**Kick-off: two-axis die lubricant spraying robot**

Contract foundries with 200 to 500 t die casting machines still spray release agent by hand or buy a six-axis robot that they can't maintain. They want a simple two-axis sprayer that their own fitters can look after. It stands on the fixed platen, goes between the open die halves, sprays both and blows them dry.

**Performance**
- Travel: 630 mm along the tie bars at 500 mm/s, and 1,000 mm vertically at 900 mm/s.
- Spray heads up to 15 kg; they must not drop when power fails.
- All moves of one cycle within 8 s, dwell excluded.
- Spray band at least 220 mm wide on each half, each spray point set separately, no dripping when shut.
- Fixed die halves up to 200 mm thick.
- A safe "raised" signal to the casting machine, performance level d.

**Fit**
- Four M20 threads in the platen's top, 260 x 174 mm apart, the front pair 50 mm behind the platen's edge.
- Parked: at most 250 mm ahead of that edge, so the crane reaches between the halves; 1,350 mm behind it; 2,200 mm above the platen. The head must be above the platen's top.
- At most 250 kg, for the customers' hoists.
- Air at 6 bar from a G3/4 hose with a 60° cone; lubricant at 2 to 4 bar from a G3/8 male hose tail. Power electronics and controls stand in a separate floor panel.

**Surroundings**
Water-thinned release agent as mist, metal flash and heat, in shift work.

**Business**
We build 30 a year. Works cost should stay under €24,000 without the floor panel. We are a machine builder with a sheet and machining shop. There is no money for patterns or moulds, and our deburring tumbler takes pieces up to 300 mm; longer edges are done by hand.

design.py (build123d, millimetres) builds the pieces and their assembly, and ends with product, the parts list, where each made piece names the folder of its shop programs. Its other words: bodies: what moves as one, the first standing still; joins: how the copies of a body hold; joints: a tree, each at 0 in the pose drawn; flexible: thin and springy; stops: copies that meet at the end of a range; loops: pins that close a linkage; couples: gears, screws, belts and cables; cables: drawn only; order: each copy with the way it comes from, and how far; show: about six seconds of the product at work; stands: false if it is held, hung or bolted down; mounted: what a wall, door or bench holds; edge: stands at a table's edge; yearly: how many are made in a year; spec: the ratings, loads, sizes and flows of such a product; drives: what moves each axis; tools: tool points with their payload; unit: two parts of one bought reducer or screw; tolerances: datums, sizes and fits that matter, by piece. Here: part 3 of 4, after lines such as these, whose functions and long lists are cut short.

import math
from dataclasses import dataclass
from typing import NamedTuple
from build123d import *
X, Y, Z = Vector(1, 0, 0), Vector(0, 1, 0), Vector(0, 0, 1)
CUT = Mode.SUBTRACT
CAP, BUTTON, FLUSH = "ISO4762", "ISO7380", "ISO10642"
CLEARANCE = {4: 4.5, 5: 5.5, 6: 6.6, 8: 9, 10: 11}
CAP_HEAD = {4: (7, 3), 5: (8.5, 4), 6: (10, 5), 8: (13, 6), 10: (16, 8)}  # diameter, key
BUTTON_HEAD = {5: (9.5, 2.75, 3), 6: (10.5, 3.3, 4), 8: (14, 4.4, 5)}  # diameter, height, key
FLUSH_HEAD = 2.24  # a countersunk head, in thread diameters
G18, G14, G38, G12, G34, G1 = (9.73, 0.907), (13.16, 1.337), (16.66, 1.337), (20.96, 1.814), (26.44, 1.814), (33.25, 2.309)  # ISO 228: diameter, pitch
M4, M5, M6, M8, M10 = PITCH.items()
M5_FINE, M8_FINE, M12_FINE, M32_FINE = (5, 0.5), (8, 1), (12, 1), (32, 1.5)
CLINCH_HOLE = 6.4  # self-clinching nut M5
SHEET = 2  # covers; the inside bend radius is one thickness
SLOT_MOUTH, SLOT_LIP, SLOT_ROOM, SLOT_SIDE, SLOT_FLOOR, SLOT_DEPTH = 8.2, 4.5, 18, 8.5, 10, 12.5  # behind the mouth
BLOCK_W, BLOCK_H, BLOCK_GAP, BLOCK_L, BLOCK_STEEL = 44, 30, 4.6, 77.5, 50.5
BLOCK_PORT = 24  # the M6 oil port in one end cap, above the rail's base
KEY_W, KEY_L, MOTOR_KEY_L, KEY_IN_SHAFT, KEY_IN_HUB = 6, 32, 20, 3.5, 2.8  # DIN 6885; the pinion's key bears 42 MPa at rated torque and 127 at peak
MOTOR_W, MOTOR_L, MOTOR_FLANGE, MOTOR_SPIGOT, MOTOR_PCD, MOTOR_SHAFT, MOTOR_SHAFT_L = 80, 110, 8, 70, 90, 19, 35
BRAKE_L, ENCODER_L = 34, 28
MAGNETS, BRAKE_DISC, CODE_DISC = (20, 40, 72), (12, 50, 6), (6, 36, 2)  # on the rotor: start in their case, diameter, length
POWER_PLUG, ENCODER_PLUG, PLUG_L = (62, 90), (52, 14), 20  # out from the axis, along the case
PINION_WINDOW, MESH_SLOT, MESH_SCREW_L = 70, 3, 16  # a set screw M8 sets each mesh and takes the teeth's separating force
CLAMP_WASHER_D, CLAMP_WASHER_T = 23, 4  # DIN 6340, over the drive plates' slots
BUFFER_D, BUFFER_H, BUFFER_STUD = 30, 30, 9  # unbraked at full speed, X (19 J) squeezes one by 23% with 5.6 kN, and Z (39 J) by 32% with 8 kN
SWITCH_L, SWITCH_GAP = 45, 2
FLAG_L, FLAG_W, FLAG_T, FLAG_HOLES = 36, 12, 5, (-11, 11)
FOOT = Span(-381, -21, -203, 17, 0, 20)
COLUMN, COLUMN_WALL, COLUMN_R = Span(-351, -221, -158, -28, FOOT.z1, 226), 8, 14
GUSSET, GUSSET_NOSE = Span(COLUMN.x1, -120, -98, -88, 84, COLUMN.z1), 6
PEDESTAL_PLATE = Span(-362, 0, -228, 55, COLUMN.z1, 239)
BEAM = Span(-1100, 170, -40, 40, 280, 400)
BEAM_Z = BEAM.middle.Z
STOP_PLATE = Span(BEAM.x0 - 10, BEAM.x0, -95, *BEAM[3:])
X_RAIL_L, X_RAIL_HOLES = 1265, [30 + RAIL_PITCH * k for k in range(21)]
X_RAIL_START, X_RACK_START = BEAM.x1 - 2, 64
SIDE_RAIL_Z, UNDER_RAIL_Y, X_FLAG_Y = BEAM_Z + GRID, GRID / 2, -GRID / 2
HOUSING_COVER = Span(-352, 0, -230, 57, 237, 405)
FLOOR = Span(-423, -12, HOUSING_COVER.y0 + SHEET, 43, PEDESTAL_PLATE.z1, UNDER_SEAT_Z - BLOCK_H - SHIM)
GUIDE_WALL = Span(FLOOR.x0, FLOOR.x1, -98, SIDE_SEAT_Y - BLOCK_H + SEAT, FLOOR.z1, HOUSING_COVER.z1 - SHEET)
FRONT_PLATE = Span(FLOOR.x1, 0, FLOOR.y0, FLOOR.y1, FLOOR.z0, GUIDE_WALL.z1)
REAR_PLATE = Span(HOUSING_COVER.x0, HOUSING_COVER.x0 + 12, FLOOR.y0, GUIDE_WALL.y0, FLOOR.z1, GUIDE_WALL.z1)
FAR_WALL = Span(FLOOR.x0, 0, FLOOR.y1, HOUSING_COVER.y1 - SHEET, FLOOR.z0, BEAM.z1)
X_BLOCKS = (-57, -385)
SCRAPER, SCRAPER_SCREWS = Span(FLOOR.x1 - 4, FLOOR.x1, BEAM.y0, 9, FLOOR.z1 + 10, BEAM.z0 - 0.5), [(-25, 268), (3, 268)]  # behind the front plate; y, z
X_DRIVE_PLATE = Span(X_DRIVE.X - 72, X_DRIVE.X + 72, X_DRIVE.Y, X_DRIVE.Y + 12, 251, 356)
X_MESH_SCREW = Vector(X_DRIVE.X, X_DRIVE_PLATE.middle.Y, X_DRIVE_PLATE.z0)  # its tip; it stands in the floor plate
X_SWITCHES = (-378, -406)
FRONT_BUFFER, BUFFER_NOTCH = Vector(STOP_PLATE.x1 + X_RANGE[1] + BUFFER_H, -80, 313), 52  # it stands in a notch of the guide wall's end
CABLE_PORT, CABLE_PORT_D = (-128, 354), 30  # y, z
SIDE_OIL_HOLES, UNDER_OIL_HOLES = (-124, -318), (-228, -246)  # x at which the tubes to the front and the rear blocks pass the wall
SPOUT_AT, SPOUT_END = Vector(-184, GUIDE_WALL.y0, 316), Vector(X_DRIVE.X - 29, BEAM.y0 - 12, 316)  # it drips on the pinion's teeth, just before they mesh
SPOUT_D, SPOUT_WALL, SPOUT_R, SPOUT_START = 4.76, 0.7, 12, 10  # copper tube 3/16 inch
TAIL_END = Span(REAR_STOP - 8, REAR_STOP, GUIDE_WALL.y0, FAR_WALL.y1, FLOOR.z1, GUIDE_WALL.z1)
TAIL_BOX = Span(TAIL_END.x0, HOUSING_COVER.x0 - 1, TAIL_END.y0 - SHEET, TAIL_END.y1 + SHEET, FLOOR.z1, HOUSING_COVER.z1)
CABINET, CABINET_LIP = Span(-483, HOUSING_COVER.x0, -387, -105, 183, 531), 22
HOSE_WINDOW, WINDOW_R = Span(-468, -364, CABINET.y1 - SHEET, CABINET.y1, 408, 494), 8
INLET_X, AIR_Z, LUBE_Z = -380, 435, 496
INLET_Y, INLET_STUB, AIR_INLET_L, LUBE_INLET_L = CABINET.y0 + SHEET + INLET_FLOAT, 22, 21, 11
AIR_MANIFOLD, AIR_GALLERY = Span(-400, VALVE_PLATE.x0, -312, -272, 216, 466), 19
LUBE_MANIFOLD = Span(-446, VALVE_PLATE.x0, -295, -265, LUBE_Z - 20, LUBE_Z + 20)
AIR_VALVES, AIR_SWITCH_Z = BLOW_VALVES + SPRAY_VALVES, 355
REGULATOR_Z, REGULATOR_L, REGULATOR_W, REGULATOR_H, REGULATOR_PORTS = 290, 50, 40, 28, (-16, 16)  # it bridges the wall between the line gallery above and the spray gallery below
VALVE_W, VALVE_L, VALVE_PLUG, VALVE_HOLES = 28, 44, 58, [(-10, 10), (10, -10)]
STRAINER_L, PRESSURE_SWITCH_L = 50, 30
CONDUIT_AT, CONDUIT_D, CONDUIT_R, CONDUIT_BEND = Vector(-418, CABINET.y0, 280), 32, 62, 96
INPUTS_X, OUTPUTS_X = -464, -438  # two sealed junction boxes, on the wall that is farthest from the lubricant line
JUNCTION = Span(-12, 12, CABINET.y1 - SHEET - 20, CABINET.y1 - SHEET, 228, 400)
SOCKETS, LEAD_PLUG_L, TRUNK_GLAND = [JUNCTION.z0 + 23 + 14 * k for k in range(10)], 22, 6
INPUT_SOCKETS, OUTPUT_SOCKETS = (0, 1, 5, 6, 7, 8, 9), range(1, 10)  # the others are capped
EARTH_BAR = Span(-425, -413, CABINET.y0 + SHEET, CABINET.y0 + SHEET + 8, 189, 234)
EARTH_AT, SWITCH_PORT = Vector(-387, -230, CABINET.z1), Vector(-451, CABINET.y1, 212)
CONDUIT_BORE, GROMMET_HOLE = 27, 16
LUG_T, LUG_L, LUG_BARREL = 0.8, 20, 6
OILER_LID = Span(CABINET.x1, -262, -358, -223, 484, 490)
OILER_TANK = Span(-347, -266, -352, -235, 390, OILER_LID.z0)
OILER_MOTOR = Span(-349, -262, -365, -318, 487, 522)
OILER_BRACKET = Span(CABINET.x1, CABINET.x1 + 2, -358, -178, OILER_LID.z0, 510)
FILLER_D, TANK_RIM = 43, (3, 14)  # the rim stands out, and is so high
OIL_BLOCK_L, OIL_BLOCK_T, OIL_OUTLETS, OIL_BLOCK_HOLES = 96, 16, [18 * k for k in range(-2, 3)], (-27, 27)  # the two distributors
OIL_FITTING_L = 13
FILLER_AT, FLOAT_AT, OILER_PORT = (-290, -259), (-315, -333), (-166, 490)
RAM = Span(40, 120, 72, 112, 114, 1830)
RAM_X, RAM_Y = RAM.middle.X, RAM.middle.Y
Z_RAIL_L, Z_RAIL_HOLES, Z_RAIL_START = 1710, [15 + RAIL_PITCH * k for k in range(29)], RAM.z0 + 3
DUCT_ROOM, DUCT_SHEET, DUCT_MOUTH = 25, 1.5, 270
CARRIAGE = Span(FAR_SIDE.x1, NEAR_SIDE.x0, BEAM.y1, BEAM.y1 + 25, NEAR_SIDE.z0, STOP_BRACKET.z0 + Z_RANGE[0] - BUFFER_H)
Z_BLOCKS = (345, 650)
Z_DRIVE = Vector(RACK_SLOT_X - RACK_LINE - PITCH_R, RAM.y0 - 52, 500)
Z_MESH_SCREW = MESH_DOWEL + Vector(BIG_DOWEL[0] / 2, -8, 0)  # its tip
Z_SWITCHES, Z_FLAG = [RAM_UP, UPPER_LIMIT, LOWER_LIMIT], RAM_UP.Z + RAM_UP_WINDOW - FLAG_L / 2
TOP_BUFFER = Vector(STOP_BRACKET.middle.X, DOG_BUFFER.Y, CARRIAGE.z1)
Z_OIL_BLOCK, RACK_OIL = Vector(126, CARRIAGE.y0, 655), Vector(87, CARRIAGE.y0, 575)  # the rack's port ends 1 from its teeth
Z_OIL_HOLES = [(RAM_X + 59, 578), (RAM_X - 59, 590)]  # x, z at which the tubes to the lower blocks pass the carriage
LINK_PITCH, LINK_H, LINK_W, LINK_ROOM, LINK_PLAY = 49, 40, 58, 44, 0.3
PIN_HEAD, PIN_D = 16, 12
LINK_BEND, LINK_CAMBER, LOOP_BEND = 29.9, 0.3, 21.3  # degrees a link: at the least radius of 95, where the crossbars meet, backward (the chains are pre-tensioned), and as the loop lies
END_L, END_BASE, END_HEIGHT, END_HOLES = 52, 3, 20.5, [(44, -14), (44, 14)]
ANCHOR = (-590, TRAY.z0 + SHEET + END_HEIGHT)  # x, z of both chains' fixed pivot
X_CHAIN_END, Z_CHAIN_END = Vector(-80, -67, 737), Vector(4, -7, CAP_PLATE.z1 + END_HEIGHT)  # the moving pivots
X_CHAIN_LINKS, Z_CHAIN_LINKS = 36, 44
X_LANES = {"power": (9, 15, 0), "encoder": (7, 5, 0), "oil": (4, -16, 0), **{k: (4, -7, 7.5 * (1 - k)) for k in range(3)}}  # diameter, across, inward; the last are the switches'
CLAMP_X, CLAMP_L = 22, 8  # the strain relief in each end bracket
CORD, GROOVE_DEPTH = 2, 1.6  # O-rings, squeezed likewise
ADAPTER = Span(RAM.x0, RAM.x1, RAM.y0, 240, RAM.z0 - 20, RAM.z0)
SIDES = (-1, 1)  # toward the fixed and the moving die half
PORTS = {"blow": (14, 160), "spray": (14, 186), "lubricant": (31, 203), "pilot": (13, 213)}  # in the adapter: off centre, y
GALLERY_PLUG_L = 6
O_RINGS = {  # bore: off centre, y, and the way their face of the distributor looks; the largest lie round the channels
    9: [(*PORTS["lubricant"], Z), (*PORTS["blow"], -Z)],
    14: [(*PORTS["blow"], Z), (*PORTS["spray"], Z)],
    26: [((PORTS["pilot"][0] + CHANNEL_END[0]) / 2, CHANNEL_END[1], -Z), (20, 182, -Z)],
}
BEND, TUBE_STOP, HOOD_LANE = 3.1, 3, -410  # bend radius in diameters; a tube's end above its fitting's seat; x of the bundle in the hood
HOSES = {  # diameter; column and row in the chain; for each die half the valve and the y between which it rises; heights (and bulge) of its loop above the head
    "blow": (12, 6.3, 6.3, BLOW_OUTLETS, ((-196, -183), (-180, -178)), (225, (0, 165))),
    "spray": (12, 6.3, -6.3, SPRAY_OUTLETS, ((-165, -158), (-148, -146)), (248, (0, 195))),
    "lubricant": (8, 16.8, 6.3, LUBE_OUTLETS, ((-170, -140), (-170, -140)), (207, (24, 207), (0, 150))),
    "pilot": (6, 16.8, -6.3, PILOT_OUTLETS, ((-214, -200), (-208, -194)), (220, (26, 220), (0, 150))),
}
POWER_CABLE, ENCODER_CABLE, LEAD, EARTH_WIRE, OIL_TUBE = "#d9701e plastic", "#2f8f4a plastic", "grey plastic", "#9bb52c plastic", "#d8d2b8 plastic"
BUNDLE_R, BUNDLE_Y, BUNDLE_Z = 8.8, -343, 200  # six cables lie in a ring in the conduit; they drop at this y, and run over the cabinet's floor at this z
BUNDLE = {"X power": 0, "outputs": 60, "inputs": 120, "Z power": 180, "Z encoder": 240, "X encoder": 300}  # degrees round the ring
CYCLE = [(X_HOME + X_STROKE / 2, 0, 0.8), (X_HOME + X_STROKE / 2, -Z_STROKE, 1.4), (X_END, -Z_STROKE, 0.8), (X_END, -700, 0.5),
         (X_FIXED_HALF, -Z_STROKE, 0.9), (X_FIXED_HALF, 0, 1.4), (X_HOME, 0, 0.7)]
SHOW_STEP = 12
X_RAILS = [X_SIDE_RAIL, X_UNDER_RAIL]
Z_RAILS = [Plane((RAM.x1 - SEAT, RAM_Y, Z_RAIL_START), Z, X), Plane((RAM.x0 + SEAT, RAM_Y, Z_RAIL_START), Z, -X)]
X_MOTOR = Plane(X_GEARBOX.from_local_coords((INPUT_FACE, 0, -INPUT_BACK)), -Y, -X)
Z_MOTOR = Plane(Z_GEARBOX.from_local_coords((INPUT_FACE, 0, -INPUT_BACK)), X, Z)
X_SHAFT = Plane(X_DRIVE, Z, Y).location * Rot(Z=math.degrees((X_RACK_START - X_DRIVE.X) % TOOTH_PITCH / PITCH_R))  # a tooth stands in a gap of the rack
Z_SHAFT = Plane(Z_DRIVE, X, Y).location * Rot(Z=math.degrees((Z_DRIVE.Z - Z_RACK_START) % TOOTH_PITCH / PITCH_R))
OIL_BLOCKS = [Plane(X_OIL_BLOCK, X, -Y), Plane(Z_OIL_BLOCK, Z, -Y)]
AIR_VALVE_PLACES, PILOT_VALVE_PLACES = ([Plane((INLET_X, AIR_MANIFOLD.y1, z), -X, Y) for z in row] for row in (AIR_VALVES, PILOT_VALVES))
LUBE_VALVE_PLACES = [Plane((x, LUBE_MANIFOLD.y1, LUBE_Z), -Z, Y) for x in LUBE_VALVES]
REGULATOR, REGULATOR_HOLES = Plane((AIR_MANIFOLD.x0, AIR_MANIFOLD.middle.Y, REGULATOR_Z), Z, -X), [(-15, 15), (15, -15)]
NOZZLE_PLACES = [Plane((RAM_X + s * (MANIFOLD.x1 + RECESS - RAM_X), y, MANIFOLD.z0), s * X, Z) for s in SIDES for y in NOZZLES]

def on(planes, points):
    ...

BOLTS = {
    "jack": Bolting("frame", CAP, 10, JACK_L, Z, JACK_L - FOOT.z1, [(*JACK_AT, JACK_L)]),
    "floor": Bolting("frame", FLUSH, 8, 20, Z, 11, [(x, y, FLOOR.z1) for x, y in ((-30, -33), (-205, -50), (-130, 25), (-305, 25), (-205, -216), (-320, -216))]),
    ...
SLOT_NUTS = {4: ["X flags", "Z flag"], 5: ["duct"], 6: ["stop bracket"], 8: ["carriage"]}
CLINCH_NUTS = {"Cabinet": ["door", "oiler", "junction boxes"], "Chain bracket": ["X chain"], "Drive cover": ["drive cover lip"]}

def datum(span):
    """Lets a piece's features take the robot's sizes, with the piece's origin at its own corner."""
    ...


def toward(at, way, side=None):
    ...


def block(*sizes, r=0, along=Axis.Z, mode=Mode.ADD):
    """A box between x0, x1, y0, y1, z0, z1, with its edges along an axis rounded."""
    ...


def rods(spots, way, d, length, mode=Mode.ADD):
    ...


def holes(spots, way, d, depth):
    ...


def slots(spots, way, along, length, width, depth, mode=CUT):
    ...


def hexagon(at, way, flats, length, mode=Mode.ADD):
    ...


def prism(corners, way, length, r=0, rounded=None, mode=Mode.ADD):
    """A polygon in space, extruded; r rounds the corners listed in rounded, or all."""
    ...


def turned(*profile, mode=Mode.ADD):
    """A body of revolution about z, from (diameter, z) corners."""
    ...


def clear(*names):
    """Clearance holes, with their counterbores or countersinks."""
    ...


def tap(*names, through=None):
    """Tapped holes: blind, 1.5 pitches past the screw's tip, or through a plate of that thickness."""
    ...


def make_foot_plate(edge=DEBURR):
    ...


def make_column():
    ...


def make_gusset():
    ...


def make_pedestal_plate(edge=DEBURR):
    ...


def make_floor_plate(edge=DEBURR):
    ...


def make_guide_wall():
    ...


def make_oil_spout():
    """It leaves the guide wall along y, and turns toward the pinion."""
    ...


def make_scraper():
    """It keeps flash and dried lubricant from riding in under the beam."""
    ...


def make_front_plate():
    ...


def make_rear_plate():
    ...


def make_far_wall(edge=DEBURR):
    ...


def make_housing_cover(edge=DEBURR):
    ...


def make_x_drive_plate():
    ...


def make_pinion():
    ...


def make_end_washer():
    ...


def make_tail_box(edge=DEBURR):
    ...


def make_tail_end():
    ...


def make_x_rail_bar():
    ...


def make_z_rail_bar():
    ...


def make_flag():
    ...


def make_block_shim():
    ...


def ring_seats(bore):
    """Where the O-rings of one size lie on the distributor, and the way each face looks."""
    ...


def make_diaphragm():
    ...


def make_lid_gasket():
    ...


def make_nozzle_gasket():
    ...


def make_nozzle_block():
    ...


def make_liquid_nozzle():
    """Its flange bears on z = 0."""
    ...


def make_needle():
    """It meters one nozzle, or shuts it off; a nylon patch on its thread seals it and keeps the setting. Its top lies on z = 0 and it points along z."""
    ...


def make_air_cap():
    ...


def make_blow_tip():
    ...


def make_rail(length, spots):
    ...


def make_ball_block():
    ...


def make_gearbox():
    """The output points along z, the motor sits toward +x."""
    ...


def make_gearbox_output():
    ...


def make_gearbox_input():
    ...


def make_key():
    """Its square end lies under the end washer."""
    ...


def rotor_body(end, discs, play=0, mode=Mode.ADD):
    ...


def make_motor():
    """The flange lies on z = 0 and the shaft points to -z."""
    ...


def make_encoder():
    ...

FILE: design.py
def make_rotor(braked):
    shifted = lambda disc, by: (disc[0] + by, *disc[1:])
    back = MOTOR_L + braked * BRAKE_L
    with BuildPart() as rotor:
        rotor_body(back + ENCODER_L / 2, [MAGNETS, shifted(CODE_DISC, back), *[shifted(BRAKE_DISC, MOTOR_L)] * braked])
        slots([(MOTOR_SHAFT / 2 - KEY_IN_SHAFT, 0, -MOTOR_KEY_L)], X, Z, MOTOR_KEY_L, KEY_W, KEY_W, Mode.ADD)  # it comes with its key
    return rotor.part


def make_buffer(d, height, stud):
    with BuildPart() as buffer:
        turned((0, -BUFFER_STUD), (stud[0], -BUFFER_STUD), (stud[0], 0), (d, 0), (d, height - 2), (d - 4, height), (0, height))
    return buffer.part


def make_switch():
    """The sensing face lies on z = 0."""
    with BuildPart() as switch:
        turned((0, 0), (11, 0), (12, -0.5), (12, 4 - SWITCH_L), (9, 4 - SWITCH_L), (9, -SWITCH_L), (0, -SWITCH_L))
    return switch.part


# ======== Bought: cable chains

CHEEK = (LINK_W - LINK_ROOM) / 4  # each side wall is an inner and an outer cheek
INNER_CHEEK, OUTER_CHEEK = (LINK_ROOM / 2, CHEEK - LINK_PLAY / 2), (LINK_W / 2 - CHEEK, CHEEK)  # from the middle, thick


def cheeks(layer, pivot, reach, bore):
    """A pair of cheeks, round about their pivot and square at x = reach."""
    start, t = layer
    for y in (start, -start - t):
        rods([(pivot, y, 0)], Y, LINK_H, t)
        block(min(pivot, reach), max(pivot, reach), y, y + t, -LINK_H / 2, LINK_H / 2)
        holes([(pivot, y, 0)], Y, bore, t)


def make_chain_link():
    """Its pivots lie at x = 0 and one pitch on; the outside of the loop is +z."""
    h, horn = LINK_H / 2, 10  # the stop cams between the cheeks are left out
    with BuildPart() as link:
        block(horn, LINK_PITCH - horn, -LINK_W / 2, LINK_W / 2, -h, h)
        block(0, LINK_PITCH, -LINK_ROOM / 2, LINK_ROOM / 2, -h, h, mode=CUT)
        holes([(0, -OUTER_CHEEK[0], 0)], Y, LINK_H + 2 * LINK_PLAY, 2 * OUTER_CHEEK[0])
        for s in SIDES:
            holes([(LINK_PITCH, s * sum(INNER_CHEEK), 0)], s * Y, LINK_H + 2 * LINK_PLAY, LINK_W)
        cheeks(OUTER_CHEEK, 0, horn + 2, PIN_HEAD)
        cheeks(INNER_CHEEK, LINK_PITCH, LINK_PITCH - horn - 2, PIN_D + LINK_PLAY)
        block(horn + 2, LINK_PITCH + 2, -LINK_ROOM / 2, LINK_ROOM / 2, h - 3, h)  # crossbars
        block(horn - 1, LINK_PITCH - 2, -LINK_ROOM / 2, LINK_ROOM / 2, -h, 3 - h)
    return link.part


def make_chain_pin():
    with BuildPart() as pin:
        turned((0, 0), (PIN_HEAD, 0), (PIN_HEAD, -CHEEK), (PIN_D, -CHEEK), (PIN_D, LINK_PLAY - 2 * CHEEK), (0, LINK_PLAY - 2 * CHEEK))
    return pin.part


def make_chain_end(layer, bore):
    with BuildPart() as end:
        cheeks(layer, 0, 30, bore)
        block(12, END_L, -sum(layer), sum(layer), -END_HEIGHT, END_BASE - END_HEIGHT)
        holes([(a, b, -END_HEIGHT) for a, b in END_HOLES], Z, CLEARANCE[5], END_BASE)
    return end.part


def make_cable_clamp(lanes):
    h = END_HEIGHT - END_BASE
    with BuildPart() as clamp:  # its layers part to take the lines
        block(CLAMP_X, CLAMP_X + CLAMP_L, -LINK_ROOM / 2, LINK_ROOM / 2, -h, h)
        for d, across, inward in lanes:
            holes([(CLAMP_X, across, inward)], X, d, CLAMP_L)
    return clamp.part


class Chain:
    """It lies in the tray, turns up through a loop, spans freely, and takes the rest of its half turn in the shares given by tip."""

    def __init__(self, name, carrier, end, links, tip):
        self.name, self.carrier, self.end, self.links = name, carrier, end, links
        self.shares = [0] * (links - len(tip)) + tip
        self.turns = self.lie(0, 0)
        self.pivots = self.walk(self.turns)
        self.bodies = [f"{name} link {k + 1}" for k in range(links)]
        self.places = [Pos(p) * Rot(Y=turn - 180) for p, turn in zip(self.pivots, self.turns)]
        self.pins = [toward(p + Y * s * LINK_W / 2, s * Y) for s in SIDES for p in self.pivots]

    def walk(self, turns):
        x, z = ANCHOR
        steps = [(x := x - LINK_PITCH * math.cos(math.radians(t)), z := z + LINK_PITCH * math.sin(math.radians(t))) for t in turns]
        return [Vector(a, self.end.Y, b) for a, b in (ANCHOR, *steps)]

    def lie(self, beam, ram):
        """How far each link has turned from the tray, with the axes at these values."""
        goal = self.end + Vector(beam, 0, ram * (self.carrier == "ram"))
        turns = lambda flat, loop: [min(max((k + 1 - flat) * LOOP_BEND, 0), loop) + (180 - loop) * share for k, share in enumerate(self.shares)]
        flat, loop, h = 7 - beam / 100, 150, 0.01
        while (miss := self.walk(turns(flat, loop))[-1] - goal).length > 0.001:
            a, b = ((self.walk(turns(*v))[-1] - goal - miss) / h for v in ((flat + h, loop), (flat, loop + h)))
            flat, loop = flat - miss.cross(b).Y / a.cross(b).Y, loop - a.cross(miss).Y / a.cross(b).Y
        return turns(flat, loop)

    def pose(self, beam, ram):
        change = [0, *(a - b for a, b in zip(self.lie(beam, ram), self.turns))]
        return {body: round(b - a, 4) for body, a, b in zip(self.bodies, change, change[1:])}

    def joints(self):
        bends = [b - a for a, b in zip([0, *self.turns], self.turns)]
        hinges = [{"name": body, "type": "hinge", "on": before, "moves": body, "at": at, "axis": Y, "limp": True, "range": [-LINK_CAMBER - bend, LINK_BEND - bend]}
                  for before, body, at, bend in zip(["frame", *self.bodies], self.bodies, self.pivots, bends)]
        hinges[0].update(limp=False, range=[0, LINK_BEND])  # the anchor's pivot isn't limp, unlike the others; its link lies on the tray
        return hinges

    def lane(self, across, inward):
        """A line's way through the links."""
        return [[body, (place * Pos(LINK_PITCH / 2, across, -inward)).position, place.x_axis.direction] for body, place in zip(self.bodies, self.places)]


X_CHAIN = Chain("X", "beam", X_CHAIN_END, X_CHAIN_LINKS, [k / 20 for k in range(1, 20)])
Z_CHAIN = Chain("Z", "ram", Z_CHAIN_END, Z_CHAIN_LINKS, [0.12, 0.48])


# ======== Bought: fluid and electric parts


def make_push_in(tube, thread, flats, height, bore):
    with BuildPart() as fitting:
        turned((0, -6), (thread[0], -6), (thread[0], 0), (flats - 0.4, 0), (flats - 0.4, height - 3),
               (tube + 2, height - 3), (tube + 2, height - 2), (tube + 4, height - 2), (tube + 4, height), (0, height))
        hexagon((0, 0, 0), Z, flats, 5)
        holes([(0, 0, -6)], Z, bore, height)
        holes([(0, 0, TUBE_STOP)], Z, tube + 0.2, height)
    return fitting.part


def make_valve(tube):
    """Two screws hold its flange, with its own seal, on the manifold. The push-in outlet points along z, the coil toward +x."""
    w = VALVE_W / 2
    with BuildPart() as valve:
        block(-w, w, -w, w, 0, VALVE_W, r=3)
        rods([(0, 0, 0)], Z, tube + 7, VALVE_L)
        block(w, 46, -13, 13, 2, 25, r=4, along=Axis.X)
        block(46, VALVE_PLUG, -9, 9, 4, 22, r=2, along=Axis.X)
        holes([(0, 0, 0)], Z, tube - 2, VALVE_L)
        holes([(0, 0, VALVE_L)], -Z, tube + 0.2, 12)
        holes([(a, b, 0) for a, b in VALVE_HOLES], Z, CLEARANCE[4], VALVE_W)
    return valve.part


def make_air_filter():
    """The inlet face lies on y = 0 and the bowl hangs down."""
    length = AIR_MANIFOLD.y0 - INLET_Y
    with BuildPart() as body:
        block(-23, 19.5, 0, length, -23, 23, r=5, along=Axis.Y)
        rods([(0, length, 0)], Y, G34[0], 9)
        rods([(-2, length / 2, 0)], -Z, 42, 95)
        rods([(-2, length / 2, 0)], -Z, 10, 108)  # its drain
        holes([(0, 0, 0)], Y, G1[0], 19)
        holes([(0, 0, 0)], Y, AIR_GALLERY, length + 9)
    return body.part


def gauge_knob(at, way, d, length):
    """A regulator's knob, with the gauge in its end."""
    rods([at], way, d, length)
    holes([Vector(at) + way * length], -way, d - 4, 2)


def make_air_regulator():
    """Its flange lies on z = 0."""
    with BuildPart() as regulator:
        block(-REGULATOR_L / 2, REGULATOR_L / 2, -REGULATOR_W / 2, REGULATOR_W / 2, 0, REGULATOR_H, r=4)
        gauge_knob((0, 0, REGULATOR_H), Z, 32, 42)
        slots([(0, 0, 0)], Z, X, 2 * REGULATOR_PORTS[1] + 10, 10, 12)  # its seat and poppet are left out
        holes([(a, b, 0) for a, b in REGULATOR_HOLES], Z, CLEARANCE[4], REGULATOR_H)
    return regulator.part


def make_strainer():
    with BuildPart() as strainer:
        hexagon((0, 0, 0), Y, 30, STRAINER_L)
        rods([(0, STRAINER_L, 0)], Y, G12[0], 9)
        rods([(0, STRAINER_L / 2, 0)], -X, 24, 50)
        hexagon((-50, STRAINER_L / 2, 0), -X, 22, 8)
        holes([(0, 0, 0)], Y, G12[0], 15)
        holes([(0, 0, 0)], Y, 12, STRAINER_L + 9)
    return strainer.part


def make_lubricant_regulator():
    length = LUBE_MANIFOLD.y0 - INLET_Y - STRAINER_L
    with BuildPart() as regulator:
        block(-18, 18, 0, length, -18, 18, r=4, along=Axis.Y)
        rods([(0, length, 0)], Y, G12[0], 7)
        rods([(0, length / 2, 0)], -X, 34, 52)
        gauge_knob((0, length / 2, 0), -X, 30, 74)
        holes([(0, 0, 0)], Y, G12[0], 12)
        holes([(0, 0, 0)], Y, 12, length + 7)
    return regulator.part


def make_inlet(thread, flats, spigot, length, bore, mouth):
    """Its collar lies on z = 0, just off its grommet, and its stub reaches through the wall. mouth lists (diameter, z) from the spigot's end inward."""
    with BuildPart() as inlet:
        turned((0, -INLET_STUB), (thread[0], -INLET_STUB), (thread[0], 0), (1.17 * flats, 0), (1.17 * flats, 2), (spigot, 2), (spigot, length - 1), (spigot - 2, length), (0, length))
        hexagon((0, 0, 2), Z, flats, 5)
        turned((0, length), *mouth, (bore, -INLET_STUB), (0, -INLET_STUB), mode=CUT)
    return inlet.part


def make_air_inlet():
    """The hose's swivel nut G3/4 draws its cone into the 60 degree seat."""
    return make_inlet(G1, 36, G34[0], AIR_INLET_L, AIR_GALLERY, [(AIR_GALLERY + 3.5, AIR_INLET_L), (AIR_GALLERY, AIR_INLET_L - 3)])


def make_lubricant_inlet():
    """The hose's tail G3/8 is screwed into it."""
    return make_inlet(G12, 27, 23, LUBE_INLET_L, 12, [(G38[0], LUBE_INLET_L), (G38[0], LUBE_INLET_L - 11), (12, LUBE_INLET_L - 11)])


def make_pressure_switch():
    with BuildPart() as switch:
        rods([(0, 0, 0)], -Z, G14[0], 8)
        hexagon((0, 0, 0), Z, 24, 8)
        rods([(0, 0, 0)], Z, 22, PRESSURE_SWITCH_L)
    return switch.part


def make_plug():
    with BuildPart() as plug:
        rods([(0, 0, 0)], -Z, G12[0], 10)
        hexagon((0, 0, 0), -Z, 10, 5, CUT)
    return plug.part


def make_set_screw(d, length):
    with BuildPart() as screw:
        turned((0, -length), (d - 1.2, -length), (d, 0.6 - length), (d, 0), (0, 0))
        hexagon((0, 0, 0), -Z, d / 2, 0.39 * length, CUT)
    return screw.part


def make_o_ring(bore):
    with BuildPart() as ring:
        Torus((bore + CORD) / 2, CORD / 2)
    return ring.part


def make_oiler():
    lid, m = OILER_LID, OILER_MOTOR
    with BuildPart() as oiler, datum(lid):
        block(*lid._replace(x0=OILER_BRACKET.x1), r=3)
        block(*m, r=5)
        for x in (m.x0 + 12, m.x1 - 30):  # ribs on the motor's cover
            block(x - 2, x + 2, m.y0 - 1.5, m.y0, m.z0, m.z1 - 3)
        block(m.x0 + 22, m.x1 - 22, m.y0 + 8, m.y1 - 8, m.z1 - 1.5, m.z1, r=3, mode=CUT)
        rods([(*FLOAT_AT, lid.z0)], -Z, 8, 50)  # the float switch
        rods([(*FLOAT_AT, lid.z0 - 45)], -Z, 24, 26)
        rods([(FLOAT_AT[0] + 33, FLOAT_AT[1] + 4, lid.z0)], -Z, 14, 84)  # the piston pump
        holes([(*FILLER_AT, lid.z0)], Z, FILLER_D - 8, lid.z1 - lid.z0)
    return oiler.part


def make_oiler_bracket():
    with BuildPart() as bracket, datum(OILER_BRACKET):
        block(*OILER_BRACKET, r=4, along=Axis.X)
        clear("oiler", "oiler to plate")
    return bracket.part


def make_oiler_tank():
    t, (out, high) = OILER_TANK, TANK_RIM
    with BuildPart() as tank, datum(t):
        block(*t, r=8)
        block(t.x0 - out, t.x1 + out, t.y0 - out, t.y1 + 3 * out, t.z1 - high, t.z1, r=4)
        block(t.x0 + 2, t.x1 - 2, t.y0 + 2, t.y1 - 2, t.z0 + 2, t.z1, r=6, mode=CUT)
    return tank.part


def make_oiler_filler():
    """The cap, with the strainer that hangs in the tank."""
    lid, neck = OILER_LID.z0 - OILER_LID.z1, FILLER_D - 8
    with BuildPart() as filler:
        turned((0, 14), (FILLER_D - 8, 14), (FILLER_D - 4, 12), (FILLER_D - 4, 0), (neck, 0), (neck, lid), (FILLER_D, lid), (FILLER_D - 2, -94), (0, -94))
        holes([(X * (FILLER_D / 2 - 1.5)).rotate(Axis.Z, a) for a in range(0, 360, 20)], Z, 3, 14)  # the cap's grip
    return filler.part


def make_oil_block():
    """Five metered outlets in its front; the supply enters one end, and may go on from there."""
    h = OIL_BLOCK_T / 2
    with BuildPart() as meter:
        block(-OIL_BLOCK_L / 2, OIL_BLOCK_L / 2, -h, h, 0, OIL_BLOCK_T, r=1.5)
        holes([(a, 0, OIL_BLOCK_T) for a in OIL_OUTLETS], -Z, 4.2, TUBE_STOP)
        holes([(a, 0, 0) for a in OIL_BLOCK_HOLES], Z, CLEARANCE[5], OIL_BLOCK_T)
    return meter.part

def make_junction_box():
    j = JUNCTION
    with BuildPart() as box:
        block(*j, r=3, along=Axis.Y)
        holes([(0, j.y0, z) for z in SOCKETS], Y, M8_FINE[0], 7)
        rods([(0, j.middle.Y, j.z0)], -Z, 13, TRUNK_GLAND)
        holes([(0, y, z) for _, y, z in BOLTS["junction boxes"].spots[:2]], Y, CLEARANCE[5], j.y1 - j.y0)
    return box.part


def make_lead_plug():
    with BuildPart() as plug:
        turned((0, -6), (8, -6), (8, 0), (10, 0), (10, 8), (9, 8), (9, LEAD_PLUG_L - 6), (6, LEAD_PLUG_L), (0, LEAD_PLUG_L))
    return plug.part


def make_earth_bar():
    b = EARTH_BAR
    with BuildPart() as bar, datum(b):  # its two clamps are left out
        block(*b)
        tap("earth bar", through=b.y1 - b.y0)
    return bar.part


def make_conduit():
    """It leaves the wall along -y and hangs down."""
    arc = Axis((0, -4, -CONDUIT_R), X)
    ring = lambda d: Plane((0, -4, 0), X, Y) * Face(Wire.make_circle(d / 2), [Wire.make_circle(CONDUIT_BORE / 2)])
    with BuildPart() as conduit:
        revolve(ring(CONDUIT_D - 1), arc, CONDUIT_BEND)
        add([revolve(ring(CONDUIT_D + 2.5).rotate(arc, a), arc, 2.5, mode=Mode.PRIVATE) for a in range(2, CONDUIT_BEND - 2, 5)])
        rods([(0, 0, 0)], -Y, CONDUIT_D + 6, 4)
        rods([(0, 0, 0)], Y, M32_FINE[0], 10)
        holes([(0, -4, 0)], Y, CONDUIT_BORE, 14)
    return conduit.part


def make_grommet(d):
    with BuildPart() as grommet:
        turned((d - 4, 1.5), (d + 5, 1.5), (d + 5, 0), (d, 0), (d, -SHEET), (d + 5, -SHEET), (d + 5, -SHEET - 1.5), (d - 4, -SHEET - 1.5))
    return grommet.part


def make_window_grommet():
    w = HOSE_WINDOW
    with BuildPart() as grommet, datum(w):
        for grow, y0, y1, mode in ((4, w.y0 - 1, w.y0, Mode.ADD), (0, w.y0, w.y1, Mode.ADD), (4, w.y1, w.y1 + 1, Mode.ADD), (-1, w.y0 - 1, w.y1 + 1, CUT)):
            block(w.x0 - grow, w.x1 + grow, y0, y1, w.z0 - grow, w.z1 + grow, r=WINDOW_R + grow, along=Axis.Y, mode=mode)
    return grommet.part


def make_earth_lug():
    with BuildPart() as lug:
        rods([(0, 0, 0)], Z, 10, LUG_T)
        block(0, 12, -2, 2, 0, LUG_T)
        rods([(9, 0, LUG_BARREL / 2)], X, LUG_BARREL - 0.2, LUG_L - 9)
        holes([(0, 0, 0)], Z, 5.3, LUG_T)
    return lug.part


# ======== Bought: fasteners


def make_screw(standard, d, length):
    shank = [(0, -length), (d - 1, -length), (d, 0.5 - length)]
    with BuildPart() as screw:
        if standard == CAP:
            (head, key), top = CAP_HEAD[d], d
            turned(*shank, (d, 0), (head, 0), (head, 0.9 * d), (0.9 * head, d), (0, d))
        elif standard == BUTTON:
            head, top, key = BUTTON_HEAD[d]
            turned(*shank, (d, 0), (head, 0), (head, 0.15 * top), (0.8 * head, 0.6 * top), (0.45 * head, top), (0, top))
        else:
            top, key = 0, {4: 2.5, 5: 3, 6: 4, 8: 5}[d]
            turned(*shank, (d, -0.62 * d), (FLUSH_HEAD * d, 0), (0, 0))
        hexagon((0, 0, top), -Z, key, 0.45 * d, CUT)
    return screw.part


def make_nut(d, flats, height):
    with BuildPart() as nut:
        hexagon((0, 0, 0), Z, flats, height)
        holes([(0, 0, 0)], Z, d, height)
    return nut.part


def make_slot_nut(d):
    """Its shoulders bear on the slot's lips at z = 0; the slot runs along x."""
    half = [(3.9, 1.2), (3.9, 0), (6.75, 0), (6.75, -4), (4.35, -6.4)]
    with BuildPart() as nut:
        prism([(-10, y, z) for y, z in (*half, *((-y, z) for y, z in reversed(half)))], X, 20)
        holes([(0, 0, 2)], -Z, d, 10)
    return nut.part


def make_dowel(d, length):
    with BuildPart() as dowel:
        turned((0, 0), (0.8 * d, 0), (d, 0.1 * d), (d, length - 0.1 * d), (0.8 * d, length), (0, length))
    return dowel.part


def make_clinch_nut():
    with BuildPart() as nut:
        turned((5, -0.9), (CLINCH_HOLE, -0.9), (CLINCH_HOLE, 0), (8.7, 0), (8.7, 2), (5, 2))
    return nut.part


def make_stud():
    with BuildPart() as stud:
        turned((0, 0), (5, 0), (5, 9.5), (4, 10), (0, 10))
    return stud.part


def make_ring(d, length, bore=5.3):
    """A spacer or washer."""
    with BuildPart() as ring:  # a lock washer's teeth are left out
        turned((bore, 0), (d, 0), (d, length), (bore, length))
    return ring.part


# ======== Places of the small parts


def screws(standard, d, length):
    screw = make_screw(standard, d, length)
    return [toward(Vector(p) - b.out * b.sink, b.out) * screw for b in BOLTS.values() if (b.standard, b.d, b.length) == (standard, d, length) for p in b.spots]


def slot_nuts(d):
    nut, copies = make_slot_nut(d), []
    for b in map(BOLTS.get, SLOT_NUTS[d]):
        copies += [toward(Vector(p) - b.out * (b.through + SLOT_LIP), b.out, X if b.body == "beam" else Z) * nut for p in b.spots]
    return copies


def dowels(size, *rows):
    dowel = make_dowel(*size)
    return [toward(Vector(p) - axis * size[1] / 2, axis) * dowel for spots, axis in rows for p in spots]


def o_rings(bore):
    ring = make_o_ring(bore)
    return [Pos(seat - out * GROOVE_DEPTH / 2) * ring for seat, out in ring_seats(bore)]


BLOCKS = [
    *(rail.location * Pos(X_RAIL_START - x, 0, 0) * Rot(Z=turn) for rail in X_RAILS for x, turn in zip(X_BLOCKS, (0, 180))),  # their oil ports face each other
    *(rail.location * Pos(z - Z_RAIL_START, 0, 0) for rail in Z_RAILS for z in Z_BLOCKS),
]
OIL_PORTS = [*(place * toward((BLOCK_L / 2, 0, BLOCK_PORT), X, Y) for place in BLOCKS), toward(SPOUT_AT, -Y), toward(RACK_OIL, -Y)]
BUFFERS = [((STOP_PLATE.x0, 0, BEAM_Z), -X), (FRONT_BUFFER, -X), (TOP_BUFFER, Z)]
MESH_SCREWS = [(X_MESH_SCREW - Z * MESH_SCREW_L, -Z), (Z_MESH_SCREW + X * MESH_SCREW_L, X)]
LEAD_PLUGS = [Vector(x, JUNCTION.y0, SOCKETS[k]) for x, used in ((INPUTS_X, INPUT_SOCKETS), (OUTPUTS_X, OUTPUT_SOCKETS)) for k in used]
SWITCHES = [*((Vector(x, X_FLAG_Y, BEAM.z0 - FLAG_T - SWITCH_GAP), Z) for x in X_SWITCHES), *((Vector(p), Y) for p in Z_SWITCHES)]
SWITCH_NUTS = [*(((x, X_FLAG_Y, FLOOR.z0), -Z, Y) for x in X_SWITCHES), *(((x, CARRIAGE.y0, z), -Y, X) for x, _, z in Z_SWITCHES)]
EARTH_LUG = Plane(EARTH_AT - Z * (SHEET + LUG_T), -X, -Z)


# ======== Hoses and cables


def way(body, d, *corners):
    """Points and directions along straight runs between corners, bent at a little over three diameters."""
    points = [Vector(p) for p in corners]
    runs = [(b - a).normalized() for a, b in zip(points, points[1:])]
    through = [[body, points[0], runs[0]]]
    for corner, a, b in zip(points[1:], runs, runs[1:]):
        half = math.radians(a.get_angle(b)) / 2
        lead, sag = BEND * d * math.tan(half), BEND * d * (1 / math.cos(half) - 1)
        through += [[body, corner - a * lead, a], [body, corner + (b - a).normalized() * sag, (a + b).normalized()], [body, corner + b * lead, b]]
    return [*through, [body, points[-1], runs[-1]]]


def line(d, finish, *corners, body="frame", bundle=0):
    return {"d": d, "finish": finish, "through": way(body, max(d, bundle), *corners)}


def from_panel(name):
    """A cable's first corners: out of the conduit, down, and along the floor."""
    off = (X * BUNDLE_R).rotate(Axis.Y, -BUNDLE[name])
    at = CONDUIT_AT - Y * 4 + off
    return [at, (at.X, BUNDLE_Y + off.Z, at.Z), (at.X, BUNDLE_Y + off.Z, BUNDLE_Z + off.Z), (at.X, BUNDLE_Y + 43, BUNDLE_Z + off.Z)]


def into_socket(x, k, back=16):
    """A lead's last corners, into its plug on a junction box."""
    tail = Vector(x, JUNCTION.y0 - LEAD_PLUG_L, SOCKETS[k])
    return [tail - Y * back, tail]


def chained(chain, d, finish, across, inward, before, after, bundles=(0, 0)):
    """A line that comes along the tray, runs through a chain and goes on in the body that the chain feeds, bent at each end no tighter than its bundle."""
    enter, leave = (ANCHOR[0] + 15, chain.end.Y + across, ANCHOR[1] + inward), chain.end + Vector(15, across, -inward)
    first, last = (max(d, bundle) for bundle in bundles)
    return {"d": d, "finish": finish, "through": [*way("frame", first, *before, enter), *chain.lane(across, inward), *way(chain.carrier, last, leave, *after)]}


def hose(name, side):
    """From its valve up into the hood, through the Z chain, over the cap plate and down the duct to the head."""
    d, column, row, outlets, risers, loop = HOSES[name]
    outlet, (rise, risen), (off, port) = Vector(outlets[side < 0]), risers[side < 0], PORTS[name]
    y, z = Z_CHAIN_END.Y - side * column, ANCHOR[1] + row
    lane, down, duct = HOOD_LANE - 1.3 * side * column, RAM_X + side * column, RAM.y1 + DUCT_ROOM / 2 - row
    before = [outlet, (outlet.X, rise, outlet.Z), (lane, risen, z), (lane, y, z)]
    after = [(down, y, Z_CHAIN_END.Z - row), (down, duct, Z_CHAIN_END.Z - row)]
    if d < 12:  # thin hoses pass outside the duct's spacers
        after += [(down, duct, RAM.z1 - 50), (down := RAM_X + side * 31, duct, RAM.z1 - 150)]
    x = RAM_X + side * off
    after += [(down, duct, loop[0]), *((x, port + bulge, height) for bulge, height in loop[1:]), (x, port, ADAPTER.z1 + TUBE_STOP)]
    return chained(Z_CHAIN, d, "#3f6f9f plastic", -side * column, row, before, after, (0, 9))


def z_drive_lines():
    """Motor with brake, encoder, three switches and guide oil, through the X chain."""
    y, low, high = X_CHAIN_END.Y, ANCHOR[1], X_CHAIN_END.Z
    power, encoder = on([Z_MOTOR], [(-PLUG_L, *POWER_PLUG), (-PLUG_L, ENCODER_PLUG[0], MOTOR_L + BRAKE_L + ENCODER_PLUG[1])])
    lines = []
    for name, finish, x, floor, turn, plug in (("power", POWER_CABLE, -447, 204, 3, power), ("encoder", ENCODER_CABLE, -456, 190, 12, encoder)):
        d, across, row = X_LANES[name]
        lines.append(chained(X_CHAIN, d, finish, across, row, [*from_panel(f"Z {name}"), (x, -215, floor), (x, -215, low), (x, y + across, low)],
                             [(turn, y + across, high), (turn, plug.Y, plug.Z), plug], (9, 0)))
    for k, (tip, _) in enumerate(SWITCHES[2:]):
        (d, across, row), tail, x = X_LANES[k], tip - Y * SWITCH_L, 5 * k - 4
        drop, plug = into_socket(INPUTS_X, 7 + k, 26 - 5 * k)
        behind = [(x, -12, tail.Z), (tail.X, -12, tail.Z)] if tail.Z > Z_DRIVE.Z else [(tail.X, y + across, tail.Z)]
        lines.append(chained(X_CHAIN, d, LEAD, across, row, [plug, drop, (INPUTS_X, drop.Y, low + row), (INPUTS_X, y + across, low + row)],
                             [(x, y + across, high - row), (x, y + across, tail.Z), *behind, tail]))
    d, across, row = X_LANES["oil"]
    source, meter = OIL_BLOCKS[0].from_local_coords((-OIL_BLOCK_L / 2, 4, 8)), OIL_BLOCKS[1].from_local_coords((-OIL_BLOCK_L / 2, 0, 8))
    lines.append(chained(X_CHAIN, d, OIL_TUBE, across, row,
                         [source, source - X * 20, (-312, -130, 364), (-373, -130, 364), (-373, -130, 411.5),
                          (-373, y + across, 411.5), (-480, y + across, 411.5), (-525, y + across, low)],
                         [(12, y + across, high), (12, y + across, 590), (12, -2, 590), (meter.X, -2, 590), (meter.X, meter.Y, 590), meter]))
    return lines


def fixed_lines():
    power, encoder = on([X_MOTOR], [(-PLUG_L, *POWER_PLUG), (-PLUG_L, ENCODER_PLUG[0], MOTOR_L + ENCODER_PLUG[1])])
    y = CABLE_PORT[0] + 7
    lines = [line(d, finish, *from_panel(f"X {name}"), (x, y, floor), (x, y, plug.Z), (plug.X, y, plug.Z), plug, bundle=9)
             for name, d, finish, plug, x, floor in (("power", 9, POWER_CABLE, power, -414, 204), ("encoder", 7, ENCODER_CABLE, encoder, -404, 190))]
    for name, x, turn in (("inputs", INPUTS_X, -424), ("outputs", OUTPUTS_X, -415)):
        gland = Vector(x, JUNCTION.middle.Y, JUNCTION.z0 - TRUNK_GLAND)
        lines.append(line(8, LEAD, *from_panel(name), (turn, -215, 212), (x, -162, 194), (x, gland.Y, 194), gland, bundle=9))
    for k, (tip, _) in enumerate(SWITCHES[:2]):
        x, z, (rise, plug) = SWITCH_PORT.X + 2.5 - 5 * k, SWITCH_PORT.Z, into_socket(INPUTS_X, k, 16 + 8 * k)
        lines.append(line(4, LEAD, tip - Z * SWITCH_L, (tip.X, tip.Y, z), (x, CABINET.y1 + 20, z), (x, rise.Y, z), rise, plug))
    coils = on(AIR_VALVE_PLACES + PILOT_VALVE_PLACES, [(VALVE_PLUG - 6, 0, 22)])
    for k, coil in enumerate(sorted(coils, key=lambda p: p.Z), 1):
        lines.append(line(4, LEAD, coil, coil + Y * 12, *into_socket(OUTPUTS_X, k)))
    for k, coil, by in zip((8, 7), on(LUBE_VALVE_PLACES, [(VALVE_PLUG - 6, 0, 22)]), ((-438, -212, 420), (-438, -225, 405))):
        lines.append(line(4, LEAD, coil, coil + Y * 24, by, *into_socket(OUTPUTS_X, k)))
    lines.append(line(4, LEAD, (INPUTS_X, LUBE_MANIFOLD.middle.Y, LUBE_Z - 11), *into_socket(INPUTS_X, 6, 131)))
    tail = Vector(AIR_MANIFOLD.x0 - PRESSURE_SWITCH_L, AIR_MANIFOLD.middle.Y, AIR_SWITCH_Z)
    lines.append(line(4, LEAD, tail, tail - X * 25, *into_socket(INPUTS_X, 5, 143)))
    y, z = OILER_PORT
    lines.append(line(4, LEAD, (-334, OILER_MOTOR.y1, z + 3), (-334, y, z + 3), (-368, y, z + 3), (-385, y, 518), (OUTPUTS_X, y, 518), *into_socket(OUTPUTS_X, 9, 17)))
    lug, bar = EARTH_LUG.from_local_coords((LUG_L, 0, LUG_BARREL / 2)), EARTH_BAR.middle
    lines.append(line(4, EARTH_WIRE, lug, (-474, lug.Y, lug.Z), (-474, lug.Y, bar.Z), (-460, bar.Y, bar.Z), (EARTH_BAR.x0, bar.Y, bar.Z)))
    at = CONDUIT_AT + Vector(0, -4, 2 - CONDUIT_BORE / 2)
    lines.append(line(4, EARTH_WIRE, at, (at.X, -362, at.Z), (at.X, -362, bar.Z), (at.X, EARTH_BAR.y1, bar.Z)))
    return lines


def oil_lines():
    """From the oiler to the first distributor, and from each distributor to the ports of its axis' four blocks and to its mesh."""
    y, z = OILER_PORT
    supply = OIL_BLOCKS[0].from_local_coords((-OIL_BLOCK_L / 2, -4, 8))
    lines = [line(4, OIL_TUBE, (-334, OILER_LID.y1, z - 3), (-334, y, z - 3), (-368, y, z - 3), (-368, -137, 352), (-312, -137, 352), supply - X * 20, supply)]
    outlets = on(OIL_BLOCKS, [(a, 0, OIL_BLOCK_T - TUBE_STOP) for a in OIL_OUTLETS])
    ports = [(place * Pos(Z=TUBE_STOP)).position for place in OIL_PORTS]
    side, under, (near, far) = ports[0], ports[2], Z_OIL_HOLES
    beside_rail, under_beam = (lambda x, y, port=port: [(x, y, port.Z), (x, port.Y, port.Z)] for port in (side, under))
    through_carriage = lambda x, z: [(x, 8, z), (x, RAM_Y, z)]
    over_carriage = lambda port: [(port.X, 8, CARRIAGE.z1 + 4), (port.X, RAM_Y, CARRIAGE.z1 + 4)]
    runs = [  # for each outlet in turn: its port, and the corners between
        (ports[1], beside_rail(SIDE_OIL_HOLES[1], -128)), (ports[3], under_beam(UNDER_OIL_HOLES[1], -113)), (ports[2], under_beam(UNDER_OIL_HOLES[0], -113)),
        (ports[8], [SPOUT_AT - Y * 26]), (ports[0], beside_rail(SIDE_OIL_HOLES[0], -128)),
        (ports[9], [RACK_OIL - Y * 32]), (ports[6], [(far[0], 8, 637), *through_carriage(*far), (ports[6].X, RAM_Y, 540)]),
        (ports[4], [(146, 8, 632), *through_carriage(*near), (ports[4].X, RAM_Y, 540)]), (ports[5], over_carriage(ports[5])), (ports[7], [(100, 8, CARRIAGE.z1 + 4), *over_carriage(ports[7])]),
    ]
    for k, (outlet, (port, corners)) in enumerate(zip(outlets, runs)):
        lines.append(line(4, OIL_TUBE, outlet, outlet - Y * 18, *corners, port, body="frame" if k < len(OIL_OUTLETS) else "beam"))
    return lines




def copies(piece, last, first=1):
    return [f"{piece}-{k}" for k in range(first, last + 1)]


def numbered(keys, name):
    """The copies that each bolting takes, counted through in the order of keys."""
    count, names = {}, {}
    for key in keys:
        piece = name(BOLTS[key])
        first = count.get(piece, 0) + 1
        count[piece] = first + len(BOLTS[key].spots) - 1
        names[key] = copies(piece, count[piece], first)
    return names


SCREWS = numbered(BOLTS, lambda b: b.piece)
NUTS = numbered(sum(SLOT_NUTS.values(), []), lambda b: f"Slot nut M{b.d}") | numbered(sum(CLINCH_NUTS.values(), []), lambda b: "Clinch nut")


def ring_names(face):
    return [f"O-ring {bore}x{CORD}-{k}" for bore in O_RINGS for k, (_, out) in enumerate(ring_seats(bore), 1) if out == face]


def named(what):
    return [n if n[-1].isdigit() and "-" in n else f"{n}-1" for n in (what.split(", ") if isinstance(what, str) else what)]


def put(what, side=None, travel=60):
    step = {"put": [what] if what[0] == "@" else named(what)}
    return {**step, "from": side, "travel": travel} if side else step


def through_door(what, *moves):
    return {**put(what), "path": [*moves, X * -150]}


def screw_in(*keys):
    return [put(SCREWS[key], BOLTS[key].out, 200 if key == "floor" else BOLTS[key].length + BOLTS[key].sink + 1) for key in keys]


def aside(name, side, travel, *steps):
    return [{"group": name, "steps": list(steps)}, put(f"@{name}", side, travel)]


def fasteners(body):
    return [name for key, b in BOLTS.items() if b.body == body for name in SCREWS[key] + NUTS.get(key, [])]


def drive_steps(axis, k, motor, parts, washers_way):
    return [*aside(f"{axis} drive", -Y, 200,
                   put(f"{axis} gearbox, {axis} gearbox input, {axis} gearbox output"), put(f"Key-{k}", (X_SHAFT, Z_SHAFT)[k - 1].x_axis.direction),
                   put(f"{axis} drive plate", Y), *screw_in(f"{axis} gearbox"), put(f"Pinion-{k}", Y), put(f"End washer-{k}", Y), *screw_in(f"{axis} pinion"),
                   put([f"{axis} {part}" for part in parts], motor.z_dir), *screw_in(f"{axis} motor")),
            {**put(copies("Clamp washer", 4 * k, 4 * k - 3)), "path": washers_way}, *screw_in(f"{axis} drive"), put(f"Mesh screw-{k}", MESH_SCREWS[k - 1][1], 30)]


def block_steps(side, *numbers):
    """Each block takes its oil fitting before it goes into its seat."""
    return [step for k in numbers for step in aside(f"block {k}", side, 60, put(f"Ball block-{k}"), put(f"Oil fitting-{k}", BLOCKS[k - 1].x_axis.direction, 10))]


def chain_steps(chain):
    n, name = chain.links + 1, chain.name
    return aside(f"{name} chain", Z, 120,
                 put(f"{name} chain anchor"), *(put(f"{name} chain link-{k + 1}", place.x_axis.direction, 45) for k, place in enumerate(chain.places)),
                 put(f"{name} chain end", X, 45), put(copies(f"{name} chain cable clamp", 2), X),
                 put(copies(f"{name} chain pin", n), -Y, 10), put(copies(f"{name} chain pin", 2 * n, n + 1), Y, 10))


def pins(chain, k):
    return [f"{chain.name} chain pin-{k + 1 + side * (chain.links + 1)}" for side in (0, 1)]


def order():
    return [  # hoses and cables have no steps here: they are threaded through chains and duct and plugged in before covers and door close
        put("Foot plate"), put("Column", Z), put("Gusset", X), put("Pedestal plate", Z), put("Jack lock nut", Z), *screw_in("jack"),
        *aside("housing", Z, 60,
               put("Floor plate"), put(copies("Dowel", 2), -Z), put(copies("Dowel", 4, 3), Z), put("Guide wall", Z), *screw_in("wall", "wall nose"),
               put("Rear plate", -Y), *screw_in("rear to floor", "rear to wall"),
               put("Oil spout", Y, 25), *block_steps(Y, 1, 2), *screw_in("side blocks"), put(copies("Block shim", 2), Z), *block_steps(Z, 3, 4), *screw_in("under blocks"),
               *aside("front", X, 60, put("Front plate"), put("Scraper", -X), *screw_in("scraper")), *screw_in("front to floor", "front to wall"),
               put("Far wall", Y), *screw_in("far wall"), put("Buffer-2", -X),
               put(copies("Proximity switch", 2), -Z), put(copies("Switch nut", 2), -Z), put("Oil distributor", -Y), *screw_in("X oil"), put("Oil fitting-9", -Y)),
        *screw_in("floor"),
        *aside("beam", X, 1200,
               put("Beam"), put("X rail bar-1, X rail bar-2, X rack bar", X, 1300), put(NUTS["X flags"] + NUTS["carriage"], X, 1300),
               put("X rail-1", -Y), put("X rail-2", -Z), put("X rack", -Y), put(copies("Flag", 2), -Z), *screw_in("X rails", "X under rail", "X rack", "X flags"),
               *aside("carriage", Y, 60, put("Carriage plate"), put("Big dowel-5", -Y), put(copies("Dowel", 6, 5), -X), put(copies("Dowel", 8, 7), X)), *screw_in("carriage"),
               put(copies("Big dowel", 4), Y),  # with the carriage screwed on square to the rails, their holes are first drilled and reamed through plate and beam in one go
               put("Near side plate", X), put("Far side plate", -X), *screw_in("near side", "far side"), put(copies("Block shim", 4, 3), Y), *block_steps(Y, 5, 6, 7, 8),
               *screw_in("near blocks", "far blocks"), put("Nose cap", X), *screw_in("nose cap"), put("Oil distributor-2, Oil fitting-10", -Y), *screw_in("Z oil"),
               put(["Ram-up switch", *copies("Proximity switch", 4, 3)], -Y), put(copies("Switch nut", 5, 3), -Y)),
        put("Stop plate", -X), *screw_in("stop plate"), put("Buffer-1", -X),
        *aside("ram", Z, 650,  # a hoist lowers it by an eye in the cap plate; a pin in the parking hole then holds it until its drive is on
               put("Ram"), put("Z rail bar-1, Z rail bar-2, Z rack bar", Z, 1750), put(NUTS["Z flag"], -Z, 400), put(NUTS["duct"] + NUTS["stop bracket"], Z, 1500),
               put("Z rail-1", X), put("Z rail-2", -X), put("Z rack, Flag-3", -Y), *screw_in("Z near rail", "Z far rail", "Z rack", "Z flag"),
               put(copies("Spacer", 6), Y), put("Hose duct", Y), *screw_in("duct"), put("Stop bracket", -Y), *screw_in("stop bracket"), put("Cap plate", Z), *screw_in("cap plate")),
        put("Buffer-3", Z), *aside("dog", -Z, 270, put("Dog bar"), put("Stop dog", -Y), *screw_in("dog"), put("Dog buffer", Z, 15)), put("Head adapter", -Z), *screw_in("adapter"),
        *drive_steps("X", 1, X_MOTOR, ("motor", "rotor", "encoder"), [Y * -25, Z * 200]),
        *drive_steps("Z", 2, Z_MOTOR, ("motor", "rotor", "brake", "encoder"), [Y * -200]),
        *aside("tail", Z, 180, put("Chain tray"), put(copies("Stud", 4), -Z), put("Tail box", -Z), put("Tail end", -X)), *screw_in("tail near", "tail far"),
        *aside("cabinet", -Y, 300, put("Cabinet"), put("Hood", Y), through_door(NUTS["door"][:3], X * 5, Y * 30), through_door(NUTS["door"][3:], X * 5, Y * -30),
               through_door(NUTS["oiler"]), put(NUTS["junction boxes"], Y)),
        *screw_in("cabinet", "earth"), *(through_door(name, Z * -15) for name in ("Earth lock washer", "Earth lug", "Nut M5-5")),
        put("Grommet-1", X), put("Grommet-2", Y, 15), through_door("Motor cable grommet", X * -10, Y * -30), through_door("Window grommet", Y * -30),
        put("Air inlet grommet, Lubricant inlet grommet", -Y), through_door(copies("Junction box", 2), Y * -30), *screw_in("junction boxes"),
        through_door("Earth bar", Y * 24), *screw_in("earth bar"),
        {"group": "valves", "steps": [
            put("Air manifold"), put("Plug-1", -Z), put("Plug-2", Z), put("Air filter", -Y), put("Pressure switch-1", -X), put("Air regulator", -X), *screw_in("regulator"),
            put(copies("Air valve", 4) + copies("Pilot valve", 2), Y), *screw_in("air valves"), put("Valve plate", X), *screw_in("air manifold"),
            *aside("lubricant line", -X, 120, put("Lubricant manifold"), put("Lubricant regulator", -Y), put("Strainer", -Y), put("Pressure switch-2", -X),
                   put(copies("Lubricant valve", 2), Y), *screw_in("lube valves")),
            *screw_in("lube manifold")]},
        through_door("@valves", X * -5, Y * 24), *screw_in("valve plate"), put("Air inlet, Lubricant inlet, Conduit", -Y), through_door("Conduit nut", Y * 45),
        through_door(copies("Lead plug", len(LEAD_PLUGS)), Y * -10),
        put("Housing cover", Z, 180), *screw_in("cover side", "cover top", "cover far"), put("Oiler, Oiler bracket, Oiler tank, Oiler filler", X), *screw_in("oiler", "oiler to plate"),
        *aside("head", -Z, 60,
               put("Manifold"), put(copies("Lid gasket", 2), Z), put("Manifold lid", Z), *screw_in("lid"),
               *(step for k, place in enumerate(NOZZLE_PLACES, 1) for step in aside(
                   f"nozzle {k}", place.x_dir, 40, put(f"Nozzle block-{k}"), put(f"Liquid nozzle-{k}", place.x_dir), put(f"Nozzle gasket-{k}", -place.x_dir),
                   put(f"Air cap-{k}, Blow tip-{k}", place.x_dir), put(f"Needle-{k}", Z, 15))),
               *screw_in("near nozzles", "far nozzles"),
               *aside("distributor", Z, 60, put("Distributor"), put("Gallery plug-1", -X), put("Gallery plug-2", X), put(copies("Dowel", 10, 9), Z), put(ring_names(-Z), -Z)),
               *screw_in("manifold"), put("Head end plate", Y), *screw_in("head end"), put(copies("Diaphragm", 2) + ring_names(Z), Z)),
        *screw_in("head"), put(copies("Air fitting", 4) + copies("Lubricant fitting", 2) + copies("Pilot fitting", 2), Z),
        put("Back cover", Y), *screw_in("back cover near", "back cover far"),
        *aside("chain panel", -X, 60, put("Chain bracket"), put(NUTS["X chain"], -Z, 100), put("Chain panel", X)), *screw_in("chain panel"),
        *chain_steps(X_CHAIN), *chain_steps(Z_CHAIN), put(copies("Nut M5", 4), Z), *screw_in("X chain", "Z chain"),
        *aside("drive cover", -Y, 180, put("Drive cover"), {**put(NUTS["drive cover lip"]), "path": [X * 10, Y * 160]}), *screw_in("drive cover", "drive cover lip"),
        put("Cap wall", Z, 80), put("Cap lid", Z, 110), *screw_in("cap front", "cap wall", "cap lid"), put("Door", -X), *screw_in("door"),
    ]


def show():
    steps = []
    for (x0, z0, _), (x1, z1, seconds) in zip([(0, 0, 0), *CYCLE], CYCLE):
        n = math.ceil((abs(x1 - x0) + abs(z1 - z0)) / SHOW_STEP)
        for k in range(1, n + 1):
            x, z = x0 + (x1 - x0) * k / n, z0 + (z1 - z0) * k / n
            steps.append({"move": {"X": x, "Z": z, **X_CHAIN.pose(x, z), **Z_CHAIN.pose(x, z)}, "seconds": seconds / n, "steady": True})
    return steps


if __name__ == "__main__":
    x_rail, z_rail, x_rail_bar, z_rail_bar = make_rail(X_RAIL_L, X_RAIL_HOLES), make_rail(Z_RAIL_L, Z_RAIL_HOLES), make_x_rail_bar(), make_z_rail_bar()
    gearbox, gearbox_input, gearbox_output, motor, encoder = make_gearbox(), make_gearbox_input(), make_gearbox_output(), make_motor(), make_encoder()
    pinion, end_washer, key, ball_block, buffer, flag = make_pinion(), make_end_washer(), make_key(), make_ball_block(), make_buffer(BUFFER_D, BUFFER_H, M8), make_flag()
    switch, switch_nut, oil_block, plug, pressure_switch = make_switch(), make_nut(12, 18, 6), make_oil_block(), make_plug(), make_pressure_switch()
    link, pin, anchor, chain_end = make_chain_link(), make_chain_pin(), make_chain_end(INNER_CHEEK, PIN_D + LINK_PLAY), make_chain_end(OUTER_CHEEK, PIN_HEAD)
    nozzle_block, liquid_nozzle, air_cap, blow_tip, nozzle_gasket = make_nozzle_block(), make_liquid_nozzle(), make_air_cap(), make_blow_tip(), make_nozzle_gasket()
    diaphragm, lid_gasket, gallery_plug, block_shim = make_diaphragm(), make_lid_gasket(), make_set_screw(6, GALLERY_PLUG_L), make_block_shim()
    needle, mesh_screw, clamp_washer = make_needle(), make_set_screw(8, MESH_SCREW_L), make_ring(CLAMP_WASHER_D, CLAMP_WASHER_T, 8.4)
    junction_box, lead_plug = make_junction_box(), make_lead_plug()
    air_valve, lubricant_valve, pilot_valve = make_valve(12), make_valve(8), make_valve(6)
    air_fitting, lubricant_fitting = make_push_in(12, G14, 20, 26, 8.5), make_push_in(8, G18, 14, 21, 6)
    pilot_fitting, oil_fitting = make_push_in(6, G18, 13, 19, 4.5), make_push_in(4, M6, 8, OIL_FITTING_L, 3)
    clinch_nut, stud, nut, spacer, grommet = make_clinch_nut(), make_stud(), make_nut(5, 8, 4.7), make_ring(13, DUCT_ROOM), make_grommet(GROMMET_HOLE)
    x_clamp, z_clamp = make_cable_clamp(X_LANES.values()), make_cable_clamp([(d, s * column, row) for d, column, row, *_ in HOSES.values() for s in SIDES])
    shafts = (X_SHAFT, Z_SHAFT)
    assembly = Compound(children=[
        Pos(FOOT.corner) * make_foot_plate(),  # Foot plate-1
        Pos(COLUMN.corner) * make_column(),  # Column-1
        Pos(GUSSET.corner) * make_gusset(),  # Gusset-1
        Pos(PEDESTAL_PLATE.corner) * make_pedestal_plate(),  # Pedestal plate-1
        Pos(FLOOR.corner) * make_floor_plate(),  # Floor plate-1
        Pos(GUIDE_WALL.corner) * make_guide_wall(),  # Guide wall-1
        Pos(FRONT_PLATE.corner) * make_front_plate(),  # Front plate-1
        Pos(SCRAPER.corner) * make_scraper(),  # Scraper-1

        Pos(SPOUT_AT + Y * SPOUT_START) * make_oil_spout(),  # Oil spout-1
        Pos(REAR_PLATE.corner) * make_rear_plate(),  # Rear plate-1
        Pos(FAR_WALL.corner) * make_far_wall(),  # Far wall-1
        Pos(HOUSING_COVER.corner) * make_housing_cover(),  # Housing cover-1
        Pos(X_DRIVE_PLATE.corner) * make_x_drive_plate(),  # X drive plate-1
        Pos(TAIL_BOX.corner) * make_tail_box(),  # Tail box-1
        Pos(TAIL_END.corner) * make_tail_end(),  # Tail end-1
